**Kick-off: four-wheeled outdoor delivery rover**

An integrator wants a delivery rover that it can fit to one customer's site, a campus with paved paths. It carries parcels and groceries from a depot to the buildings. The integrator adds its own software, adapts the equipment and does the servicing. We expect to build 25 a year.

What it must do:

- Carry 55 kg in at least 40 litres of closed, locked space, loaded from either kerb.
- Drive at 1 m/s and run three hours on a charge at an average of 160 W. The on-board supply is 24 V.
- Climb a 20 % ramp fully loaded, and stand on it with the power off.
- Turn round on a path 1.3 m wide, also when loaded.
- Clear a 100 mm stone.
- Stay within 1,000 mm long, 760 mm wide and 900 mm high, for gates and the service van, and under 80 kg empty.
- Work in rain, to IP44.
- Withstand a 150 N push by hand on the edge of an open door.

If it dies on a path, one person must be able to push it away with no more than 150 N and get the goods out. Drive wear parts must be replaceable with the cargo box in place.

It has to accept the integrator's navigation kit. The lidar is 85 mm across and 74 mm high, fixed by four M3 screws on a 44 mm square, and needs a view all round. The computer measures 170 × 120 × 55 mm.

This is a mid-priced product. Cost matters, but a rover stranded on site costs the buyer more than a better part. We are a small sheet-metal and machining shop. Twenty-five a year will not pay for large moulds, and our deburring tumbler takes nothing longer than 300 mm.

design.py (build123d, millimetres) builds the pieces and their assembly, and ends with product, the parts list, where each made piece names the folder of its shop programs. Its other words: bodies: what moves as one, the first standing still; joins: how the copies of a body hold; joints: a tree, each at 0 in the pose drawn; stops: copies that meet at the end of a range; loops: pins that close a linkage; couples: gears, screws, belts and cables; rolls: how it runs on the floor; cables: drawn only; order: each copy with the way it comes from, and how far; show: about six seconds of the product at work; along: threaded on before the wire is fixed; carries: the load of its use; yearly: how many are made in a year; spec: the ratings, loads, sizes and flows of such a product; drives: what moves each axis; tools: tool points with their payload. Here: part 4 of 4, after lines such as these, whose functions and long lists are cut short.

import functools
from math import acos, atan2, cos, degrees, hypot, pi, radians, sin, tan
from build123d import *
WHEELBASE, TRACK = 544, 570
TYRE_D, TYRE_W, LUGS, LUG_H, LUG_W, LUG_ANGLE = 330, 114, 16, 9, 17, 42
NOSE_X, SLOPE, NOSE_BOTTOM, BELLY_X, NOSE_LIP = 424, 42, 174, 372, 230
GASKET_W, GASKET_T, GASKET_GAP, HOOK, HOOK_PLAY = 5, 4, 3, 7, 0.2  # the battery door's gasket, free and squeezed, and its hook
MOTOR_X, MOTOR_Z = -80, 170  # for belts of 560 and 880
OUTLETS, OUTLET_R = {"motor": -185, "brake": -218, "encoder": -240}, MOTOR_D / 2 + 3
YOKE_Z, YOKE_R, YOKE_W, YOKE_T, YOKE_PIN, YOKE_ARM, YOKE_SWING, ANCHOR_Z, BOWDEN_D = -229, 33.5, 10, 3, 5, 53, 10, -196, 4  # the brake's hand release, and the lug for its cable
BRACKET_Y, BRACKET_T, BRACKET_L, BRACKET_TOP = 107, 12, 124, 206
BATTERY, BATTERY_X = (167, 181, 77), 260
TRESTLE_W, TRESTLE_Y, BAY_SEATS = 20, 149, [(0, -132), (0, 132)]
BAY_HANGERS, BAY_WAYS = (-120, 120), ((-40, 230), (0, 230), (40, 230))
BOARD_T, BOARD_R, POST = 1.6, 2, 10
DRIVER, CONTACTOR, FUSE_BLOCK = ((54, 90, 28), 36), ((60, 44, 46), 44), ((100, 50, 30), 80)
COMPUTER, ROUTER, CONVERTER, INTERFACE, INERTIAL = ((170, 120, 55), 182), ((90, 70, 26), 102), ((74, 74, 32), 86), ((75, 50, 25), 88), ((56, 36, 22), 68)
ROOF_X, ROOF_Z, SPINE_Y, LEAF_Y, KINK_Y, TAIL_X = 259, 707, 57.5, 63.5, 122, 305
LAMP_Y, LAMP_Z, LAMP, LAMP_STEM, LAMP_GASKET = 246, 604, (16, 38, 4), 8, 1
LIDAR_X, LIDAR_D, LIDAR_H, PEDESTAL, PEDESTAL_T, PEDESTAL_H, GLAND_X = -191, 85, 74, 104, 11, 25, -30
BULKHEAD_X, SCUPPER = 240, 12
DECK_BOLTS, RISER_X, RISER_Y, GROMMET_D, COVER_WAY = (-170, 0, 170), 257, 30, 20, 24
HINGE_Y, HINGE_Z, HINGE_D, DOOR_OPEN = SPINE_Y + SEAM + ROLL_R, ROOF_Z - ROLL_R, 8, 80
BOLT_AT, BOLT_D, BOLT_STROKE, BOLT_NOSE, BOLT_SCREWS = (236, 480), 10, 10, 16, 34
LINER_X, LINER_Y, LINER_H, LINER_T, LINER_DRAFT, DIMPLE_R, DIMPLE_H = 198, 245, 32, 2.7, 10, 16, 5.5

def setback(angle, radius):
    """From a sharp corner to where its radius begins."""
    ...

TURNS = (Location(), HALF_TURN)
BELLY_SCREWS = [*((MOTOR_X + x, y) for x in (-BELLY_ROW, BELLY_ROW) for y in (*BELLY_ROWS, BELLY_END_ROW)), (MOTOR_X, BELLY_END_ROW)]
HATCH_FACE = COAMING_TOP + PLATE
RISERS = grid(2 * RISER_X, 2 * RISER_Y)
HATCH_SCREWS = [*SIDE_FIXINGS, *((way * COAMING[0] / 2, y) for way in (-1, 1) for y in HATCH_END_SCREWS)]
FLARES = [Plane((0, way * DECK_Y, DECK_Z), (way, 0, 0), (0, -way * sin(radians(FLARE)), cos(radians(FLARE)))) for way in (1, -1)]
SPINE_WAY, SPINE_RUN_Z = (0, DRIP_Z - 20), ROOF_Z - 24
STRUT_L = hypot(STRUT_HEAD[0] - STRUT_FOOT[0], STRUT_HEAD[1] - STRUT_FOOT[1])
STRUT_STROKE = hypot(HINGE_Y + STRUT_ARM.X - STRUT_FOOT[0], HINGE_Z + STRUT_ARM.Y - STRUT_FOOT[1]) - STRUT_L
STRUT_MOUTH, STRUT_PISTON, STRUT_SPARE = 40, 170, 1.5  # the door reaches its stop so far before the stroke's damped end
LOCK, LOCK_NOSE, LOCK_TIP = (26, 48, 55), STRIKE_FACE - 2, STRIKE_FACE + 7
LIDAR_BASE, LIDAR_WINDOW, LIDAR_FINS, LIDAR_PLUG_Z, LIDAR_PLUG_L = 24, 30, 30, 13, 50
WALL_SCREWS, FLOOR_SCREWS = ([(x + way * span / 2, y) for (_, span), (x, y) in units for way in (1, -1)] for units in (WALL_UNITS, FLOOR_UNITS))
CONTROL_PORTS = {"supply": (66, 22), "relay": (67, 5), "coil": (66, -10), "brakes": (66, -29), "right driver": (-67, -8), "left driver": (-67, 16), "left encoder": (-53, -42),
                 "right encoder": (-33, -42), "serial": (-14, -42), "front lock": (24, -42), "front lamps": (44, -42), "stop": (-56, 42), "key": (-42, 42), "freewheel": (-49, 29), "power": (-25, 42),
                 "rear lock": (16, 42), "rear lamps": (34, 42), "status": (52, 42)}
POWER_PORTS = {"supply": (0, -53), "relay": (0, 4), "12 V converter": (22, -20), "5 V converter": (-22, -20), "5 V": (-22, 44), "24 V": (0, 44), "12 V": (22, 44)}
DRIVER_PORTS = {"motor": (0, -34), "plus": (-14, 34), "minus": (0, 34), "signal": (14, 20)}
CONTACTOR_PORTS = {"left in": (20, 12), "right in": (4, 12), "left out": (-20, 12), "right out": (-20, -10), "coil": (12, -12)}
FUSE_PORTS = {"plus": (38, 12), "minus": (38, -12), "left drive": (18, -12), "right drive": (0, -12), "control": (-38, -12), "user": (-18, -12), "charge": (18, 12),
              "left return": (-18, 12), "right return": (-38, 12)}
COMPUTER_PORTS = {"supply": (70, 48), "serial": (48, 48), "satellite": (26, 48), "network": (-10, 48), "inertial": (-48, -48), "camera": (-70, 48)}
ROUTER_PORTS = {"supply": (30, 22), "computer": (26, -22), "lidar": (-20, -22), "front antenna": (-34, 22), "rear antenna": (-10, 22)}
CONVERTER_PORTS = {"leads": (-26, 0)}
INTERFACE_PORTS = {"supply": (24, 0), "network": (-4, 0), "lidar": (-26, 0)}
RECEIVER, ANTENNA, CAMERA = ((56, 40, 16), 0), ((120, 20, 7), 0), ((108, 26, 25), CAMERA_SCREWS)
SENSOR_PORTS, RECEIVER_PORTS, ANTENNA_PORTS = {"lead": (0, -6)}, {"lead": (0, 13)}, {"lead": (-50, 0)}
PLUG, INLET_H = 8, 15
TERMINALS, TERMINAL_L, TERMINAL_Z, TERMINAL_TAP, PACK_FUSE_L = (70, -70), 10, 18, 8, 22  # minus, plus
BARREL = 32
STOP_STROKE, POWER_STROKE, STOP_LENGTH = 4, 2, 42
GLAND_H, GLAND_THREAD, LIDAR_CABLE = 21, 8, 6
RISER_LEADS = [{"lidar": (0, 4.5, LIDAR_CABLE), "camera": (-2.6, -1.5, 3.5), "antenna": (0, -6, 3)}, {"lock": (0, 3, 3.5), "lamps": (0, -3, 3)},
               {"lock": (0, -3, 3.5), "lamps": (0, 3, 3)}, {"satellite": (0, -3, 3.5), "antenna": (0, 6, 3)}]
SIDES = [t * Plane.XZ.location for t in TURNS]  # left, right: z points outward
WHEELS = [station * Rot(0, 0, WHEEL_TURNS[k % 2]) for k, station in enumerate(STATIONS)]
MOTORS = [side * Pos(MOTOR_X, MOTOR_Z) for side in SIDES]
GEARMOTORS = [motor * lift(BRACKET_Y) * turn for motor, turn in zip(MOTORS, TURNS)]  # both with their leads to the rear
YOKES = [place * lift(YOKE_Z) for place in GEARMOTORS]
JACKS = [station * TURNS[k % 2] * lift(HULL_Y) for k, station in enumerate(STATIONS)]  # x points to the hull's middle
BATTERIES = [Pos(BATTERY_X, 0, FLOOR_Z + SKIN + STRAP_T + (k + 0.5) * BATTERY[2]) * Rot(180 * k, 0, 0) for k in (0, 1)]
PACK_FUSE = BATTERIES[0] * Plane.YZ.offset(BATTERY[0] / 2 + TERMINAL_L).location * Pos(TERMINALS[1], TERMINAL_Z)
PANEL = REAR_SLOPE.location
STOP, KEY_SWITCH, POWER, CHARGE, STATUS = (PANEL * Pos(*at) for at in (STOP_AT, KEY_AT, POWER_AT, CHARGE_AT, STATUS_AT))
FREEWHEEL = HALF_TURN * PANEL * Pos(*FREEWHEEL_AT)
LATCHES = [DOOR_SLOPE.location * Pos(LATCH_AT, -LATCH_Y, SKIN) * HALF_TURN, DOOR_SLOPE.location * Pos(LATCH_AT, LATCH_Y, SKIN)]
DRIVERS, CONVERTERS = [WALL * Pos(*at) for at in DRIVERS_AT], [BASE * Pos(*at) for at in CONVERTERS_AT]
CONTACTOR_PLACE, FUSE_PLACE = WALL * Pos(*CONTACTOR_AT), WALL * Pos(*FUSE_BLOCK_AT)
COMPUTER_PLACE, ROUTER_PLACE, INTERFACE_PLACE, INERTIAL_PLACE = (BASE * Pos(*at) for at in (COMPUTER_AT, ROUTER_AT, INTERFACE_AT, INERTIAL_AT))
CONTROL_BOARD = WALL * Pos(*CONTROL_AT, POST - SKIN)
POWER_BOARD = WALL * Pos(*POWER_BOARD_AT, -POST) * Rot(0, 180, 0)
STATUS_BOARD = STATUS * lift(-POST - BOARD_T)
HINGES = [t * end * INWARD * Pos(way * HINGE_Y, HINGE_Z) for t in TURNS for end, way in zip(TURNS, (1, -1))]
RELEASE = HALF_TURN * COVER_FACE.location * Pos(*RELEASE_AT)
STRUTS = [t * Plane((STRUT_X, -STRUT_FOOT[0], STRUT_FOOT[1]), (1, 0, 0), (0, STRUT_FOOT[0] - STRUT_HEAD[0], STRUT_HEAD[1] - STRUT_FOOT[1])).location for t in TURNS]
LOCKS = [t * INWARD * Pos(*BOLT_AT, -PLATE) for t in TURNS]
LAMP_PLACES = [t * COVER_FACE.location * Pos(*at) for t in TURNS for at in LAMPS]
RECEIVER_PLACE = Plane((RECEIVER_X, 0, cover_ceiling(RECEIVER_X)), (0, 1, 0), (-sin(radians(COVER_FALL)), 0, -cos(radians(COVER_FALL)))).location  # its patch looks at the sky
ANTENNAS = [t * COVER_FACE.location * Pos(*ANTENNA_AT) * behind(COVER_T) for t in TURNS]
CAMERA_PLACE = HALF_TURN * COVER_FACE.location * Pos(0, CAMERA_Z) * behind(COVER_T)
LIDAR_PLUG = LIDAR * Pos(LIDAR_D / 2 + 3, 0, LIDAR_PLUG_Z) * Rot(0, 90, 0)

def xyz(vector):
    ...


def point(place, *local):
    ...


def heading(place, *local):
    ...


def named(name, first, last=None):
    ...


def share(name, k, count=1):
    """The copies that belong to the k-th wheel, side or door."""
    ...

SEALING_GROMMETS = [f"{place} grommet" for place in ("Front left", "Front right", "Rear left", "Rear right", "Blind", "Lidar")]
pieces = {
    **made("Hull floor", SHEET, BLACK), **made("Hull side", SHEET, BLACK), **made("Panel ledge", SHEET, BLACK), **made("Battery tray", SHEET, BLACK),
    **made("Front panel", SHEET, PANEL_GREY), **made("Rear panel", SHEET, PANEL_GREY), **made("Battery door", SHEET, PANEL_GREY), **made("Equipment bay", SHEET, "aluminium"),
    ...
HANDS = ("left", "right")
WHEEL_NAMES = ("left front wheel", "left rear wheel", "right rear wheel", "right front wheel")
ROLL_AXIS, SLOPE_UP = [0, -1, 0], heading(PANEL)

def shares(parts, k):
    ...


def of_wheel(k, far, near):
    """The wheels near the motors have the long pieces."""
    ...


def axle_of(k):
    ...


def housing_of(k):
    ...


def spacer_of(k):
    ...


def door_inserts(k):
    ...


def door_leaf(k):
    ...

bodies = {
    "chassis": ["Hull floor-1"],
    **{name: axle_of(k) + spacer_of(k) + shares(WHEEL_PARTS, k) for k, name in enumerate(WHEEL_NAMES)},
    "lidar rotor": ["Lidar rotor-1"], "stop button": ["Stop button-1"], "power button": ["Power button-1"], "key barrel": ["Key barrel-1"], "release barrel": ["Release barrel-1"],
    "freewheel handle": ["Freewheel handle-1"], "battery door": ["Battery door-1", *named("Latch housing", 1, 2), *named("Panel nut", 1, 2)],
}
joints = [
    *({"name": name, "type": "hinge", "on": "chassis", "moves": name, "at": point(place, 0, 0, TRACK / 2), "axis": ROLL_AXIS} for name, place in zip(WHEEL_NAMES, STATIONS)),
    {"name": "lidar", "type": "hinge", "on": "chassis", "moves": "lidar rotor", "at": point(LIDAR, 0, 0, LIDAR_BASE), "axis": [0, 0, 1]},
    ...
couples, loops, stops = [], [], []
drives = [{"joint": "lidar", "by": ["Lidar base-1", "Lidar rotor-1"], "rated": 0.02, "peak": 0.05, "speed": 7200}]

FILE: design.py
for k, hand in enumerate(HANDS):
    hinge_axis = heading(HINGES[2 * k])
    bodies |= {
        f"{hand} drive": shares({"Gearmotor shaft": 1, "Motor key": 1, "Motor pulley": 2, "Support bearing inner": 1, "Shaft washer": 1, "Shaft screw": 1}, k),
        f"{hand} door": door_leaf(k) + shares({"Ball stud": 1, "Strut washer": 1, "Strut nut": 1}, k + 2),
        f"{hand} spring rod": share("Gas spring rod", k), f"{hand} spring tube": share("Gas spring tube", k), f"{hand} bolt": share("Lock bolt", k),
        f"{hand} latch": shares({"Latch knob": 1, "Latch cam": 1, "Cam screw": 1}, k), f"{hand} brake lever": share("Brake lever", k),
    }
    joints += [
        {"name": f"{hand} drive", "type": "hinge", "on": "chassis", "moves": f"{hand} drive", "at": point(MOTORS[k], 0, 0, BRACKET_Y), "axis": ROLL_AXIS},
        {"name": f"{hand} brake release", "type": "hinge", "on": "chassis", "moves": f"{hand} brake lever", "at": point(YOKES[k]), "axis": heading(YOKES[k], 0, 1, 0), "range": [0, YOKE_SWING]},
        {"name": f"{hand} bolt", "type": "slide", "on": "chassis", "moves": f"{hand} bolt", "at": point(LOCKS[k]), "axis": heading(LOCKS[k], 0, 0, -1), "range": [0, BOLT_STROKE]},
        {"name": f"{hand} door", "type": "hinge", "on": "chassis", "moves": f"{hand} door", "at": point(HINGES[2 * k], 0, 0, BULKHEAD_X), "axis": hinge_axis, "range": [0, DOOR_OPEN],
         "after": {f"{hand} bolt": BOLT_STROKE}, "holds_by": [*share("Gas spring tube", k), *share("Gas spring rod", k)]},
        {"name": f"{hand} spring foot", "type": "hinge", "on": "chassis", "moves": f"{hand} spring rod", "at": point(STRUTS[k]), "axis": hinge_axis},
        {"name": f"{hand} spring", "type": "slide", "on": f"{hand} spring rod", "moves": f"{hand} spring tube", "at": point(STRUTS[k], 0, 0, STRUT_MOUTH), "axis": heading(STRUTS[k]), "range": [0, STRUT_STROKE]},
        {"name": f"{hand} latch", "type": "hinge", "on": "battery door", "moves": f"{hand} latch", "at": point(LATCHES[k]), "axis": SLOPE_UP, "range": [-90 * k, 90 - 90 * k],
         "holds_by": [*share("Latch housing", k), *share("Latch knob", k)]},
    ]
    loops += [{"between": [f"{hand} spring tube", f"{hand} door"], "at": point(STRUTS[k], 0, 0, STRUT_L), "axis": hinge_axis}]
    stops += [{"joint": f"{hand} door", "at": DOOR_OPEN, "between": [*share("Lock rib", k), *share("Stop pin", 2 * k)]}]
    couples += [{"follows": WHEEL_NAMES[n], "drive": f"{hand} drive", "between": [*share("Wheel pulley", n), *share("Motor pulley", n)], "belt": f"{belt}-{k + 1}"}
                for n, belt in enumerate(("Short belt", "Belt"), 2 * k)]
    couples += [{"follows": f"{hand} brake release", "drive": "freewheel", "ratio": YOKE_SWING / 90, "cable": True}]
    # 0.415 N m at 10 A and 1.04 at 25 A, through 78.7:1 at 75 %. A loaded half turn on the spot takes 57 N m for 3 s, and warms the winding by about 5 K.
    # The brake holds 39 N m a side; the loaded rover needs 30 on a 30 % slope. With the brakes released by hand, about 100 N pushes it.
    drives += [{"joint": f"{hand} drive", "by": [*share("Gearmotor", k), *share("Gearmotor shaft", k)], "rated": 24, "peak": 61, "speed": 348, "brake": True},
               {"joint": f"{hand} bolt", "by": [*share("Lock case", k), *share("Lock bolt", k)], "rated": 150, "peak": 150, "speed": 20}]


GROMMETS, BELLY_NUTS = [f"{name}-1" for name in SEALING_GROMMETS], named("Belly nut", 1, 2 * len(BELLY_SCREWS))


def ledge_nuts(k):
    first = 8 * (k // 2) + 3 * (k % 2) + 1
    return named("Clinch nut", first, first + 2)


def joined(copies, to, how):
    return [[copy, other, how] for copy in copies for other in to]


# Every screw goes in with medium threadlocker; the axles' end screws take 8 N m, the motor shafts' 4.
joins = [
    *joined(named("Hull side", 1, 2) + ["Battery tray-1", "Bay trestle-1"], ["Hull floor-1"], "weld"),  # TIG
    *joined(named("Plinth", 1, 2) + named("Bulkhead", 1, 2) + ["Coaming-1"], ["Deck-1"], "weld"), *joined(["Plinth-1"], ["Plinth-2"], "weld"), *joined(named("Bulkhead", 1, 2), ["Spine-1"], "weld"),
    *joined(["Panel ledge-1", "Panel ledge-4"], ["Hull side-1"], "weld"), *joined(["Panel ledge-2", "Panel ledge-3"], ["Hull side-2"], "weld"),
    *joined(named("Clinch nut", 7, 8) + named("Clinch nut", 15, 16) + BELLY_NUTS, ["Hull floor-1"], "press"), *joined(named("Trestle nut", 1, 2), ["Bay trestle-1"], "press"),
    *joined(named("Standoff", 1, 10), ["Equipment bay-1"], "press"), *joined(named("Standoff", 11, 14) + named("Light pipe", 1, 8), ["Rear panel-1"], "press"),
    *joined(named("Bay grommet", 1, 3), ["Equipment bay-1"], "snap"), *joined(GROMMETS[:4], ["Deck-1"], "snap"), ["Cargo liner-1", "Deck hatch-1", "rests"],
    *joined(named("Unit nut", 1, len(FLOOR_SCREWS)), ["Equipment bay-1"], "press"), ["Charge cap-1", "Charge socket-1", "press"], ["Battery sling-1", "Battery tray-1", "rests"],
    *joined(named("Drain mesh", 1, 4), ["Deck-1"], "press"),
    ["Window gasket-1", "Rear panel-1", "glue"], ["Hatch gasket-1", "Deck-1", "glue"], ["Satellite receiver-1", "Rear cover-1", "glue"],
    *joined(["Battery strap-1"], ["Battery tray-1", *named("Battery", 1, 2)], "tie"),  # drawn tight in its buckle
]
for k in range(4):
    joins += [*joined(share("Axle bearing outer", k, 2) + share("Lip seal", k), housing_of(k), "press"), *joined(share("Axle bearing inner", k, 2), axle_of(k), "press"),
              *joined(share("Circlip", k), housing_of(k), "snap"), *joined(ledge_nuts(k), share("Panel ledge", k), "press"),
              *joined(share("Cheek insert", k, 3), share("Cheek", k), "press")]  # the knurled inserts are melted in
for k, cover in enumerate(("Rear cover-1", "Front cover-1")):
    joins += [*joined(share("Lock rib", k) + share("Plain rib", k), share("Door roof", k) + share("Door tube", k), "weld"),  # TIG stitches, from inside
              *joined(share("Hinge bush", 2 * k), share("Lock rib", k), "press"), *joined(share("Hinge bush", 2 * k + 1), share("Plain rib", k), "press"),
              *joined(door_inserts(k), share("Door panel", k), "press"),  # melted in
              *joined(share("Cheek", k, 2), [cover], "glue"), *joined(share("Corner plug", k, 2), share("Door panel", k), "glue"),  # methacrylate
              *joined(share("Edge seal", k) + share("Edge seal", 3 - k), share("Bulkhead", k), "glue"), *joined(share("Sill seal", k), ["Deck-1"], "glue"),
              *joined([GROMMETS[4 + k]], share("Bulkhead", k), "snap"), *joined(share("Drip tray", k), share("Bulkhead", k), "weld"),
              *joined(share("Seam seal", k), ["Spine-1"], "glue"), *joined(share("Antenna", k), [cover], "glue"),
              *joined(share("Strike nut", k, 2), share("Lock rib", k), "press"), *joined(share("Support bearing inner", k), share("Motor pulley", 2 * k + 1), "press")]


def put(copies, way=None, travel=30, **more):
    return {"put": copies, **({"from": list(way), "travel": travel} if way else {}), **more}


def group(name, steps, way=None, travel=30, **more):
    return [{"group": name, "steps": steps}, put([f"@{name}"], way, travel, **more)]


def back(way):
    return [-v for v in way]


UP, DOWN, AFT, FORE, OUT = [0, 0, 1], [0, 0, -1], [1, 0, 0], [-1, 0, 0], [heading(side) for side in SIDES]
ENDS, SLOPES, UNHOOK = (AFT, FORE), [heading(t * PANEL) for t in TURNS], [0, 0, HOOK + 5]
# For these steps both doors are swung open on their hinges, which is written as a shift
OPENED = {"aside": {copy: [0, 200 * out[1], 400] for k, out in enumerate(OUT) for copy in door_leaf(k)}}

order = [put(["Hull floor-1"]), *(put(named("Clinch nut", 8 * k + 7, 8 * k + 8), back(ENDS[k]), 10) for k in (0, 1)), put(BELLY_NUTS, UP, 10), put(["Battery tray-1"], UP),
         *group("trestle", [put(["Bay trestle-1"]), put(named("Trestle nut", 1, 2), DOWN, 10)], UP)]
for k, out in enumerate(OUT):
    order += [put(share("Hull side", k), out, 60)]
    for n in (k, 3 - k):
        order += group(f"ledge {n + 1}", [put(share("Panel ledge", n)), put(ledge_nuts(n), back(SLOPES[n // 2]), 10)], SLOPES[n // 2])
order += [put(named("Belly plate", 1, 2), DOWN), put(named("Belly screw", 1, len(BELLY_NUTS)), DOWN, 15)]
# A drive goes in with both belts on, and a wheel pulley lying in each.
for k, out in enumerate(OUT):
    inner_screws, outer_screws = (share("Pillar screw", 4 * k + n) + share("Pillar screw", 4 * k + n + 2) for n in (0, 1))
    steps = [put(share("Motor bracket", k)), put(share("Pillar", k, 2), out, 15), put(inner_screws, back(out), 25),
             put(shares({"Gearmotor": 1, "Gearmotor shaft": 1, "Brake lever": 1}, k), back(out), 95), put(share("Motor screw", k, 4), out),
             put(share("Motor key", k), path=[[4 * ENDS[k][0], 0, 0], [0, 100 * out[1], 0]]), *(put(share("Motor pulley", 2 * k + n), out, 90) for n in (0, 1)),
             put(shares({"Support bearing inner": 1, "Support bearing outer": 1}, k), out, 15), put(share("Shaft washer", k), out, 10), put(share("Shaft screw", k), out),
             put(share("Short belt", k), out, 90), put(share("Belt", k), out, 60), put(share("Support plate", k), out, 20), put(outer_screws, out, 25), put(share("Wheel pulley", k, 2), out, 45)]
    order += [*group(f"{HANDS[k]} drive unit", steps, path=[[0, 0, 90], [0, -28 * out[1], 0], [0, 0, 160]]), put(share("Bracket screw", k, 4), DOWN)]
# Each cartridge slides into its pulley from outside, at the motor's end of the wall's slot, where the belt is slack. The jack screw then tensions it.
for k, wheel in enumerate(WHEELS):
    out, bearings = OUT[k // 2], [shares({"Axle bearing inner": 1, "Axle bearing outer": 1}, 2 * k + n) for n in (0, 1)]
    order += group(f"cartridge {k + 1}", [
        put(housing_of(k)), put(bearings[1], back(out), 100), put(of_wheel(k, "Outer spacer", "Long outer spacer"), back(out), 90), put(spacer_of(k), back(out), 90),
        put(bearings[0], back(out)), put(share("Circlip", k), back(out), 15), put(share("Lip seal", k), out), put(axle_of(k), out, 160), put(share("Axle key", k), heading(wheel, 1, 0, 0), 10)], out, 100)
    order += [put(share("Backing plate", k), path=[[0, 0, 70], [0, -30 * out[1], 0], [0, 0, 170]]), put(share("Housing screw", k, 4), out), put(share("End washer", k), back(out), 10), put(share("End screw", k), back(out)),
              *group(f"jack {k + 1}", [put(share("Jack block", k)), put(share("Jack screw", k), heading(JACKS[k], 1, 0, 0))], out), put(share("Jack block screw", k, 2), back(out), 20)]
order += [put(["Battery sling-1"], UP, 240), put(["Battery-1"], UP, 240), put(["Battery-2"], UP, 160), put(["Battery strap-1"], in_place="tied"), put(["Pack fuse-1"], AFT, 15)]
order += group("bay", [
    put(["Equipment bay-1"]), put(named("Unit nut", 1, len(FLOOR_SCREWS)), DOWN, 10), put(named("Standoff", 1, 6), FORE, 15), put(named("Standoff", 7, 10), AFT, 15), put(named("Bay grommet", 1, 3), AFT, 10),
    put([*named("Motor driver", 1, 2), "Contactor-1", "Fuse block-1"], AFT), put(named("Unit screw", 1, 8), FORE, 15),
    put(["Control board-1"], AFT), put(named("Board screw", 1, 6), AFT, 15), put(["Power board-1"], FORE), put(named("Board screw", 7, 10), FORE, 15),
    put(["Computer-1", "Router-1", "Converter 5 V-1", "Converter 12 V-1", "Lidar interface-1", "Inertial unit-1"], UP, 180), put(named("Unit screw", 9, 20), UP, 15)], UP, 180)
order += [put(named("Bay screw", 1, len(BAY_SEATS)), UP, 15)]
order += group("rails", [
    put(["Cross rail-1"]), put(["Slot nut-16"], OUT[1], 90), put(["Slot nut-15"], OUT[0], 90), put(["Long rail-1"], OUT[0]), put(["Cross rail-2"], UP), put(["Long rail-2"], OUT[1]),
    *(put(share("Rail screw", k, 2), OUT[k], 35) for k in (0, 1)),
    put(["Slot nut-10", "Slot nut-13"], AFT, 300), put(["Slot nut-11", "Slot nut-14", "Slot nut-3", "Slot nut-6"], AFT, 130), put(["Slot nut-9", "Slot nut-12", "Slot nut-2", "Slot nut-7"], FORE, 130),
    put(["Slot nut-4", "Slot nut-5"], AFT, 40), put(["Slot nut-1", "Slot nut-8"], FORE, 40),
    put(named("Rail block", 1, 4), DOWN), put(named("Block screw", 1, 8), DOWN)], UP, 50)
order += [*(put(share("Side screw", k, 2), OUT[k]) for k in (0, 1)), put(named("Hanger washer", 1, 2), AFT, 10), put(named("Hanger screw", 1, 2), AFT, 15)]
order += group("rear panel", [
    put(["Rear panel-1"]), put(named("Standoff", 11, 14) + named("Light pipe", 1, 8), SLOPE_UP, 15), put(["Status board-1"], back(SLOPE_UP), 15), put(named("Board screw", 11, 14), back(SLOPE_UP), 15),
    *(put(parts, SLOPE_UP, 50) for parts in (["Stop switch-1", "Stop button-1"], ["Key switch-1", "Key barrel-1"], ["Power switch-1", "Power button-1"], ["Charge socket-1"])),
    put(["Stop nut-1", *named("Panel nut", 3, 5)], back(SLOPE_UP), 45), put(["Charge cap-1"], SLOPE_UP, 10), put(["Window gasket-1"], SLOPE_UP, 30),
    *group("battery door", [put(["Battery door-1"]), *(put(shares({"Latch housing": 1, "Latch knob": 1}, k), SLOPE_UP) for k in (0, 1)), put(named("Panel nut", 1, 2), back(SLOPE_UP))],
           path=[UNHOOK, [60, 0, 0]]),
    put(named("Latch cam", 1, 2), back(SLOPE_UP), 20), put(named("Cam screw", 1, 2), back(SLOPE_UP), 15)], path=[UNHOOK, [170, 0, 0]])
order += group("front panel", [put(["Front panel-1"]), put(["Freewheel housing-1", "Freewheel handle-1"], SLOPES[1], 50), put(["Panel nut-7"], back(SLOPES[1]), 45)], FORE, 150)
for k in (0, 1):
    order += [put(named("Panel screw", 8 * k + 1, 8 * k + 6), SLOPES[k], 15), put(named("Panel screw", 8 * k + 7, 8 * k + 8), ENDS[k], 15)]

box = [put(["Deck-1"]), put(["Coaming-1"], UP), put(named("Bulkhead", 1, 2), UP, 70), *(put(share("Plinth", k), DOWN, 70) for k in (0, 1)), put(["Spine-1"], UP, 60),
       *(put(share("Drip tray", k), ENDS[k], 70) for k in (0, 1)), put(["Hatch gasket-1"], UP, 20),
       *(put(share("Drain mesh", k, 2), heading(flare.location), 10) for k, flare in enumerate(FLARES))]
for k, out in enumerate(OUT):
    box += [put(share("Sill seal", k), back(out), 10), put(share("Seam seal", k), out, 10)]
box += group("lidar", [put(["Lidar pedestal-1"]), put(["Lidar base-1", "Lidar window-1", "Lidar cap-1", "Lidar rotor-1", "Lidar plug-1"], UP), put(named("Lidar screw", 1, 4), DOWN, 35)], UP)
box += [put(named("Pedestal screw", 1, 4), DOWN, 150), put(["Roof gland-1"], UP, 15), put(["Gland nut-1"], DOWN, 150)]
# A door gets its hinge blocks and pins on the bench, and is offered up half open; the blocks are screwed fast from the end bays.
for k, out in enumerate(OUT):
    end = ENDS[k]
    steps = [put(share("Door roof", k)), put(share("Lock rib", k) + share("Plain rib", k), [0, 0.4 * out[1], -0.9]), put(share("Door tube", k), DOWN, 250),
             put(share("Strike nut", k, 2), back(end), 10), put(share("Strike plate", k), end, 15), put(share("Strike screw", k, 2), end, 15),
             *group(f"{HANDS[k]} door side", [put(share("Door panel", k)), put(door_inserts(k), back(out), 10)], out), put(share("Rib screw", k, 6) + share("Hem screw", k, 3), back(out), 15),
             put(share("Corner plug", k, 2), [0, -0.7 * out[1], -0.7], 20)]
    for n, (block, way) in enumerate((("Lock hinge", end), ("Plain hinge", back(end))), 2 * k):
        steps += [put(share("Hinge bush", n), way, 10), put(share(block, k), path=[[10 * way[0], 0, 0], [0, 40 * out[1], -100]]), put(share("Hinge pin", n) + share("Stop pin", n), back(way), 25)]
    half_open = {"at": point(HINGES[2 * k]), "axis": heading(HINGES[2 * k]), "angle": 60}
    box += [*group(f"{HANDS[k]} door", steps, [0, 0.6 * out[1], 0.8], 150, turn=half_open), put(share("Hinge screw", 2 * k, 2), end, 15), put(share("Hinge screw", 2 * k + 1, 2), back(end), 15)]
box += [put(share("Edge seal", k, 2), [0, -0.7 * out[1], 0.7], 30, **OPENED) for k, out in enumerate(OUT)]
# With its door open a gas spring stands out at full length, and is fitted without being pressed.
for k, out in enumerate(OUT):
    end = ENDS[k]
    box += [put(shares({"Gas spring rod": 1, "Gas spring tube": 1, "Ball stud": 1}, k) + share("Ball stud", k + 2), path=[[-25 * end[0], 0, 0], [0, 150 * out[1], 0]], **OPENED),
            *(put(share(name, n), way, 20, **OPENED) for n, way in ((k, end), (k + 2, back(end))) for name in ("Strut washer", "Strut nut")),
            put(shares({"Lock case": 1, "Lock bolt": 1}, k), end, 50), put(share("Lock washer", k, 2), back(end), 15, **OPENED), put(share("Lock screw", k, 2), back(end), 15, **OPENED)]
# The harness is drawn through the bare holes, plugs first, and the grommets are pushed in round it.
# A cover's lamps, antenna and sensor are plugged in as it is offered up, and its notches pass over the leads.
box += [put(GROMMETS[:4], UP, 10), *(put([GROMMETS[4 + k]], end, 10) for k, end in enumerate(ENDS))]
for k, (cover, lamps) in enumerate((("Rear cover", "Tail lamp"), ("Front cover", "Head lamp"))):
    end = ENDS[k]
    steps = [put([f"{cover}-1"]), put(share("Lamp gasket", k, 2), end, 10), put(named(lamps, 1, 2), end, 20), put(share("Lamp nut", k, 2), back(end), 20), put(share("Antenna", k), back(end))]
    if k:
        steps += [put(["Depth camera-1"], back(end)), put(named("Camera screw", 1, 2), end, 15), put(["Release lock-1", "Release barrel-1"], end, 40), put(["Panel nut-6"], back(end), 35)]
    else:
        steps += [put(["Satellite receiver-1"], heading(RECEIVER_PLACE))]
    steps += [put(share("Cheek", k, 2), back(end), 150), put(share("Cheek insert", k, 6), back(end), 10)]
    box += [*group(cover.lower(), steps, [0.84 * end[0], 0, 0.54], 130, **OPENED), put(share("Cheek screw", k, 6), back(end), 15, **OPENED)]
# The box's leads are plugged in through the deck's opening, before the hatch goes on.
order += [*group("box", box, UP, 80), put(named("Deck washer", 1, 6), UP, 10, **OPENED), put(named("Deck screw", 1, 6), UP, 15, **OPENED),
          put(["Deck hatch-1"], path=[[0, 0, 60], [0, -540, 0]], **OPENED), *(put(named(name, 1, len(HATCH_SCREWS)), UP, 15, **OPENED) for name in ("Hatch washer", "Hatch screw")),
          put(["Cargo liner-1"], path=[[0, 0, 140], [0, -540, 0]], **OPENED)]
for k, out in enumerate(OUT):
    order += [put(share("Hub", k, 2), out), put(share("Hub screw", k, 8), out), *(put(shares({"Rim": 1, "Tyre": 1, "Valve": 1}, n), out, 90) for n in (2 * k, 2 * k + 1)), put(share("Rim screw", k, 8), out)]


def cable(d, finish, *corners, radius=3.1, ends=("chassis", "chassis")):
    """Straight runs between the corners, each of which is rounded on so many diameters. The ends lie on those two bodies."""
    corners = [Vector(*corner) for corner in corners]
    ways = [(b - a).normalized() for a, b in zip(corners, corners[1:])]
    through = [(ends[0], corners[0], ways[0])]
    for corner, before, after in zip(corners[1:], ways, ways[1:]):
        reach = setback(before.get_angle(after), radius * d)
        through += [("chassis", corner - before * reach, before), ("chassis", corner + after * reach, after)]
    return {"d": d, "finish": finish, "through": [[body, xyz(at), xyz(way)] for body, at, way in (*through, (ends[1], corners[-1], ways[-1]))]}


def sockets(place, ports, height):
    return {name: point(place, *at, height) for name, at in ports.items()}


def plugs(place, spec, ports):
    return sockets(place, ports, spec[0][2] + PLUG)


def at_x(end, x):
    return x, end[1], end[2]


def at_z(end, z):
    return end[0], end[1], z


def hop(a, b, x):
    """Out from one plug on the bay's wall and back to another."""
    return a, at_x(a, x), at_x(b, x), b


def arch(a, b, z):
    return a, at_z(a, z), at_z(b, z), b


def from_panel(place, depth, x, end, turn):
    """From behind a control, forward beside the battery as far as x, and over to a plug."""
    knee = point(place, 0, 0, -depth - 20)
    return point(place, 0, 0, -depth), knee, at_x(knee, x), at_x(end, turn), end


def riser(k, lead, *heights):
    """Straight through a lead's hole in one of the deck's grommets."""
    (x, y), (u, v, _) = RISERS[k], RISER_LEADS[k][lead]
    return [(x + u, y + v, z) for z in heights]


def from_pack(terminal, x, end):
    """Round the battery's right side and forward as far as x, then up to the fuse block."""
    return terminal, at_x(terminal, 376), (376, 108, terminal[2]), (x, 108, terminal[2]), at_x(end, x), end


def up_behind_bay(lane, z, x, end):
    """Up between the bay's corner and the right motor to that height, aft as far as x, then across to a plug."""
    top = (RISE_X + z - MOTOR_Z, lane, z)
    return (RISE_X, lane, MOTOR_Z), top, at_x(top, x), at_x(end, x), end


def from_left_motor(lead, lane, z, x, end):
    """Aft under the trestle, clear of the right motor's bracket."""
    start = point(GEARMOTORS[0], OUTLET_R, 0, OUTLETS[lead])
    return start, *([at_x(start, -25)] if lane != start[1] else []), *up_behind_bay(lane, z, x, end)

def from_freewheel(y):
    """Down from behind the handle, to pass under the bay."""
    return point(FREEWHEEL, 0, -y, -BARREL), (FREEWHEEL_KNEE, y, UNDER_BAY - 10)


def to_brake(k, y):
    """Along a motor from that y, through its lug to the lever."""
    lever = point(YOKES[k], -YOKE_ARM, 0, YOKE_T / 2)
    return (lever[0], y, MOTOR_Z), lever


def from_right_motor(lead, x, end):
    start = point(GEARMOTORS[1], OUTLET_R, 0, OUTLETS[lead])
    return hop(start, end, x)


def turn_about(corners):
    return [(-x, -y, z) for x, y, z in corners]


control, user = sockets(CONTROL_BOARD, CONTROL_PORTS, BOARD_T + 3), sockets(POWER_BOARD, POWER_PORTS, BOARD_T + 3)
inlet = point(POWER_BOARD, *POWER_PORTS["supply"], BOARD_T + INLET_H)
left, right = (plugs(place, DRIVER, DRIVER_PORTS) for place in DRIVERS)
contactor, fuses = plugs(CONTACTOR_PLACE, CONTACTOR, CONTACTOR_PORTS), plugs(FUSE_PLACE, FUSE_BLOCK, FUSE_PORTS)
computer, router, interface = plugs(COMPUTER_PLACE, COMPUTER, COMPUTER_PORTS), plugs(ROUTER_PLACE, ROUTER, ROUTER_PORTS), plugs(INTERFACE_PLACE, INTERFACE, INTERFACE_PORTS)
five, twelve = (plugs(place, CONVERTER, CONVERTER_PORTS)["leads"] for place in CONVERTERS)
inertial, camera = (plugs(place, spec, SENSOR_PORTS)["lead"] for place, spec in ((INERTIAL_PLACE, INERTIAL), (CAMERA_PLACE, CAMERA)))
receiver, receiver_bend = (point(RECEIVER_PLACE, *RECEIVER_PORTS["lead"], RECEIVER[0][2] + PLUG + more) for more in (0, 5))
rear_antenna, front_antenna = (plugs(place, ANTENNA, ANTENNA_PORTS)["lead"] for place in ANTENNAS)
left_brake, right_brake = (point(CONTROL_BOARD, CONTROL_PORTS["brakes"][0], CONTROL_PORTS["brakes"][1] + v, BOARD_T + 3) for v in (-3, 3))
pack_minus, link, pack_plus = (point(BATTERIES[k], BATTERY[0] / 2 + TERMINAL_L, TERMINALS[pole], TERMINAL_Z) for k, pole in ((0, 0), (1, 0), (1, 1)))
lock_end, lamp_ends, lidar_end = point(LOCKS[0], 0, 0, -LOCK[2]), [point(place, 0, 0, LAMP_GASKET - 13) for place in LAMP_PLACES[:2]], point(LIDAR_PLUG, 0, 0, LIDAR_PLUG_L)
(WAY_LEFT, WAY_Z), (WAY_MIDDLE, _), (WAY_RIGHT, _) = BAY_WAYS
RISE_X, UNDER_BAY = 5, 206  # where leads begin to climb behind the bay, and their height over the left motor
FREEWHEEL_KNEE = point(FREEWHEEL)[0] + (point(FREEWHEEL)[2] - UNDER_BAY + 10) * tan(radians(SLOPE))
TO_LOCK = [*riser(2, "lock", 345, 450), (320, -150, 495), at_x(lock_end, 320), lock_end]
TO_LAMPS = [*riser(2, "lamps", 355, 500), (335, -140, LAMP_Z), at_x(lamp_ends[0], 335), lamp_ends[0]]
release_start, release_end = point(RELEASE, 0, 0, -BARREL), point(LOCKS[1], 0, 14, -LOCK[2])
LAMP_LINK = [lamp_ends[0], at_x(lamp_ends[0], 352), (352, -110, LAMP_Z), (352, -70, 552), (352, 70, 552), (352, 110, LAMP_Z), at_x(lamp_ends[1], 352), lamp_ends[1]]
RED, BLACK_LEAD, GREY_LEAD, BLUE = "red rubber", "black rubber", "grey rubber", "blue rubber"

# Rails, all from two 12.8 V 30 Ah blocks in series, with a 60 A fuse in their link, through the fuse block. Of their 768 Wh, 80 % lasts 3.8 h at 160 W
#   24 V drives, a 20 A slow fuse and a pole of the contactor each: two drivers, limited to 25 A, in 4 mm2 wire; two motors (10 A, 25 A at peak torque) in 2 x 2.5 mm2.
#     Each winding's thermistor reaches the controller in the encoder's lead. A warm motor keeps its full torque: the rover turns in arcs, or waits on its brakes until it has cooled.
#   24 V control, 5 A fuse, then the latching power button and the undervoltage switch: control board, with its own 5 V 1 A for the controller, both encoders, the drivers' inputs and the status board.
#     Its transistors switch the contactor's coil (0.15 A), both brakes (0.3 A each), the user relay (0.02 A), the two door bolts (0.5 A each) and the lamps (0.1 A).
#     With the power button out or a fuse blown the brakes are on too; the freewheel handle lifts them by Bowden cables, without power.
#     Once that handle has been turned, the controller keeps the drives off until the key is turned off and on.
#     With the pack resting under 24 V the controller parks, shuts the computer down and drops the user relay. At 22.2 V the undervoltage switch cuts the board itself, and 0.1 mA is all that flows.
#   24 V user, 15 A fuse: power board, whose 16 A relay the controller closes; it fuses 24 V 5 A (lidar) and, from the converters, 12 V 5 A (computer) and 5 V 5 A (router).
#   24 V charge, 10 A fuse: the socket on the rear panel.
#   USB 5 V from the computer: camera, inertial unit and satellite receiver. RS-232 joins computer and control board; Ethernet joins computer, router and lidar.
#   The router's two antennas lie behind the plastic end covers, on 50 ohm coaxial leads.
# Every unit in an end cover has its own sealed plug. No two sockets of a board take the same plug.
cables = [
    cable(6, RED, *hop(point(PACK_FUSE, 0, 0, PACK_FUSE_L), link, 396)),
    cable(6, RED, *from_pack(pack_plus, 166, fuses["plus"])), cable(6, BLACK_LEAD, *from_pack(pack_minus, 158, fuses["minus"])),
    cable(5, RED, *hop(fuses["left drive"], contactor["left in"], 103)), cable(5, RED, *hop(fuses["right drive"], contactor["right in"], 103)),
    cable(5, RED, *hop(contactor["left out"], left["plus"], 115)), cable(5, RED, *hop(contactor["right out"], right["plus"], 101)),
    cable(5, BLACK_LEAD, *hop(fuses["left return"], left["minus"], 108)), cable(5, BLACK_LEAD, *hop(fuses["right return"], right["minus"], 86)),
    cable(7.5, BLACK_LEAD, *from_left_motor("motor", 78, 227, 140, left["motor"])), cable(7.5, BLACK_LEAD, *from_right_motor("motor", 150, right["motor"])),
    cable(3.5, RED, *from_left_motor("brake", 87, 218, 74, left_brake)), cable(3.5, RED, *from_right_motor("brake", 130, right_brake)),
    cable(4.5, GREY_LEAD, *from_left_motor("encoder", 95, 218, 148, control["left encoder"])), cable(4.5, GREY_LEAD, *from_right_motor("encoder", 136, control["right encoder"])),
    cable(BOWDEN_D, BLACK_LEAD, *from_freewheel(5), (-220, 5, MOTOR_Z), *to_brake(0, 5), radius=10, ends=("freewheel handle", "left brake lever")),
    cable(BOWDEN_D, BLACK_LEAD, *from_freewheel(0), (-130, 0, UNDER_BAY), (-55, 0, UNDER_BAY), *to_brake(1, 0), radius=10, ends=("freewheel handle", "right brake lever")),
    cable(3.5, GREY_LEAD, *from_freewheel(-5), (-130, -5, UNDER_BAY), (-55, -5, UNDER_BAY), (-25, 10, MOTOR_Z), *up_behind_bay(10, 218, 92, control["freewheel"])),
    cable(4, GREY_LEAD, *hop(control["left driver"], left["signal"], 84)), cable(4, GREY_LEAD, *hop(control["right driver"], right["signal"], 78)),
    cable(4.5, RED, *hop(fuses["control"], control["supply"], 82)), cable(3.5, GREY_LEAD, *hop(control["coil"], contactor["coil"], 94)),
    cable(3.5, GREY_LEAD, *from_panel(STOP, STOP_LENGTH, 200, control["stop"], 140)), cable(3.5, GREY_LEAD, *from_panel(KEY_SWITCH, BARREL, 190, control["key"], 130)),
    cable(3.5, GREY_LEAD, *from_panel(POWER, BARREL, 180, control["power"], 120)), cable(5, RED, *from_panel(CHARGE, BARREL, 190, fuses["charge"], 150)),
    cable(5, GREY_LEAD, *from_panel(STATUS_BOARD, 3, 175, control["status"], 110)),
    cable(3.5, BLACK_LEAD, control["rear lock"], at_x(control["rear lock"], 150), *TO_LOCK), cable(3, BLACK_LEAD, control["rear lamps"], at_x(control["rear lamps"], 150), *TO_LAMPS),
    cable(3, GREY_LEAD, release_start, at_x(release_start, -335), at_x(release_end, -335), release_end),  # the front lock's release cord, wound up by the key in the front cover
    cable(3.5, GREY_LEAD, *hop(control["relay"], (-15, WAY_MIDDLE, WAY_Z), 84), at_x(user["relay"], -15), user["relay"]),
    cable(3, BLACK_LEAD, *LAMP_LINK), cable(3, BLACK_LEAD, *turn_about(LAMP_LINK)),
    cable(3.5, BLACK_LEAD, *hop(control["front lock"], (0, WAY_LEFT + 3, WAY_Z - 3), 74), (-40, 0, 345), *turn_about(TO_LOCK)),
    cable(3, BLACK_LEAD, *hop(control["front lamps"], (0, WAY_RIGHT, WAY_Z + 3.8), 62), (-40, 12, 355), *turn_about(TO_LAMPS)),
    cable(4, GREY_LEAD, *hop(control["serial"], (0, WAY_LEFT - 3, WAY_Z + 3), 66), (-30, -55, 300), at_z(computer["serial"], 300), computer["serial"]),
    cable(5, RED, *hop(fuses["user"], (-16, WAY_RIGHT + 2.6, WAY_Z - 1.5), 123), at_x(inlet, -16), inlet),
    *(cable(5, RED, end, at_z(end, user[name][2]), at_x(user[name], -30), user[name]) for end, name in ((five, "5 V converter"), (twelve, "12 V converter"))),
    *(cable(4, RED, user[name], at_x(user[name], -35), at_z(end, user[name][2]), end) for name, end in (("24 V", interface["supply"]), ("12 V", computer["supply"]), ("5 V", router["supply"]))),
    cable(5, BLUE, *arch(computer["network"], router["computer"], 300)), cable(5, BLUE, *arch(router["lidar"], interface["network"], 270)),
    cable(LIDAR_CABLE, BLACK_LEAD, interface["lidar"], at_z(interface["lidar"], 300), *riser(0, "lidar", 325, 440), (-300, 0, 560), (-300, *SPINE_WAY),
          (-218, *SPINE_WAY), (-218, 0, SPINE_RUN_Z), (GLAND_X, 0, SPINE_RUN_Z), (GLAND_X, 0, lidar_end[2]), lidar_end),
    cable(3.5, BLACK_LEAD, camera, at_x(camera, -325), (-325, -33, 520), *riser(0, "camera", 440, 310), at_z(computer["camera"], 310), computer["camera"]),
    cable(3.5, BLACK_LEAD, *arch(inertial, computer["inertial"], 295)),
    cable(3.5, BLACK_LEAD, receiver, receiver_bend, (345, 10, 590), *riser(3, "satellite", 460, 320), (150, RISER_Y, 320), (90, WAY_RIGHT - 3, WAY_Z - 1.5), (0, WAY_RIGHT - 3, WAY_Z - 1.5),
          (-30, 10, 300), at_z(computer["satellite"], 300), computer["satellite"]),
    cable(3, BLACK_LEAD, rear_antenna, at_x(rear_antenna, 335), *riser(3, "antenna", 460, 365), at_z(router["rear antenna"], 365), router["rear antenna"]),
    cable(3, BLACK_LEAD, front_antenna, at_x(front_antenna, -335), *riser(0, "antenna", 460, 345), (-225, -50, 325), at_z(router["front antenna"], 325), router["front antenna"]),
]

CARGO_KG = 55

product = {
    "name": "Four-wheeled delivery rover",
    "yearly": 25,
    "pieces": pieces,
    "bodies": bodies,
    "joins": joins,
    "joints": joints,
    "stops": stops,
    "loops": loops,
    "couples": couples,
    "drives": drives,
    "rolls": {"along": FORE, "wheels": [[name, f"Tyre-{k + 1}"] for k, name in enumerate(WHEEL_NAMES)], "driven_by": "left rear wheel"},
    "tools": [{"on": "Cargo liner-1", "at": [0, 0, HATCH_FACE + LINER_T], "payload_kg": CARGO_KG}],
    "carries": [{"on": ["Cargo liner-1"], "newtons": round(9.81 * CARGO_KG)}],
    "cables": cables,
    "order": order,
    "show": [
        {"move": {"left drive": 300, "right drive": 300, "lidar": 1440}, "seconds": 2},
        {"move": {"left bolt": BOLT_STROKE, "right bolt": BOLT_STROKE}, "seconds": 0.5},
        {"move": {"left door": DOOR_OPEN, "right door": DOOR_OPEN}, "seconds": 1.5},
        {"move": {"left door": 0, "right door": 0}, "seconds": 1.2},
        {"move": {"left bolt": 0, "right bolt": 0}, "seconds": 0.2},
        {"move": {"left drive": 0, "right drive": 0, "lidar": 2880}, "seconds": 1.5},
    ],
    "spec": {"size": [WHEELBASE + TYRE_D, TRACK + TYRE_W, ROOF_Z + PEDESTAL_H + LIDAR_H], "grams": 68000, "volts": 24, "watts": 160, "run_hours": 3, "ip": 44,
             "loads": [{"joint": "left door", "newtons": 150}]},
}
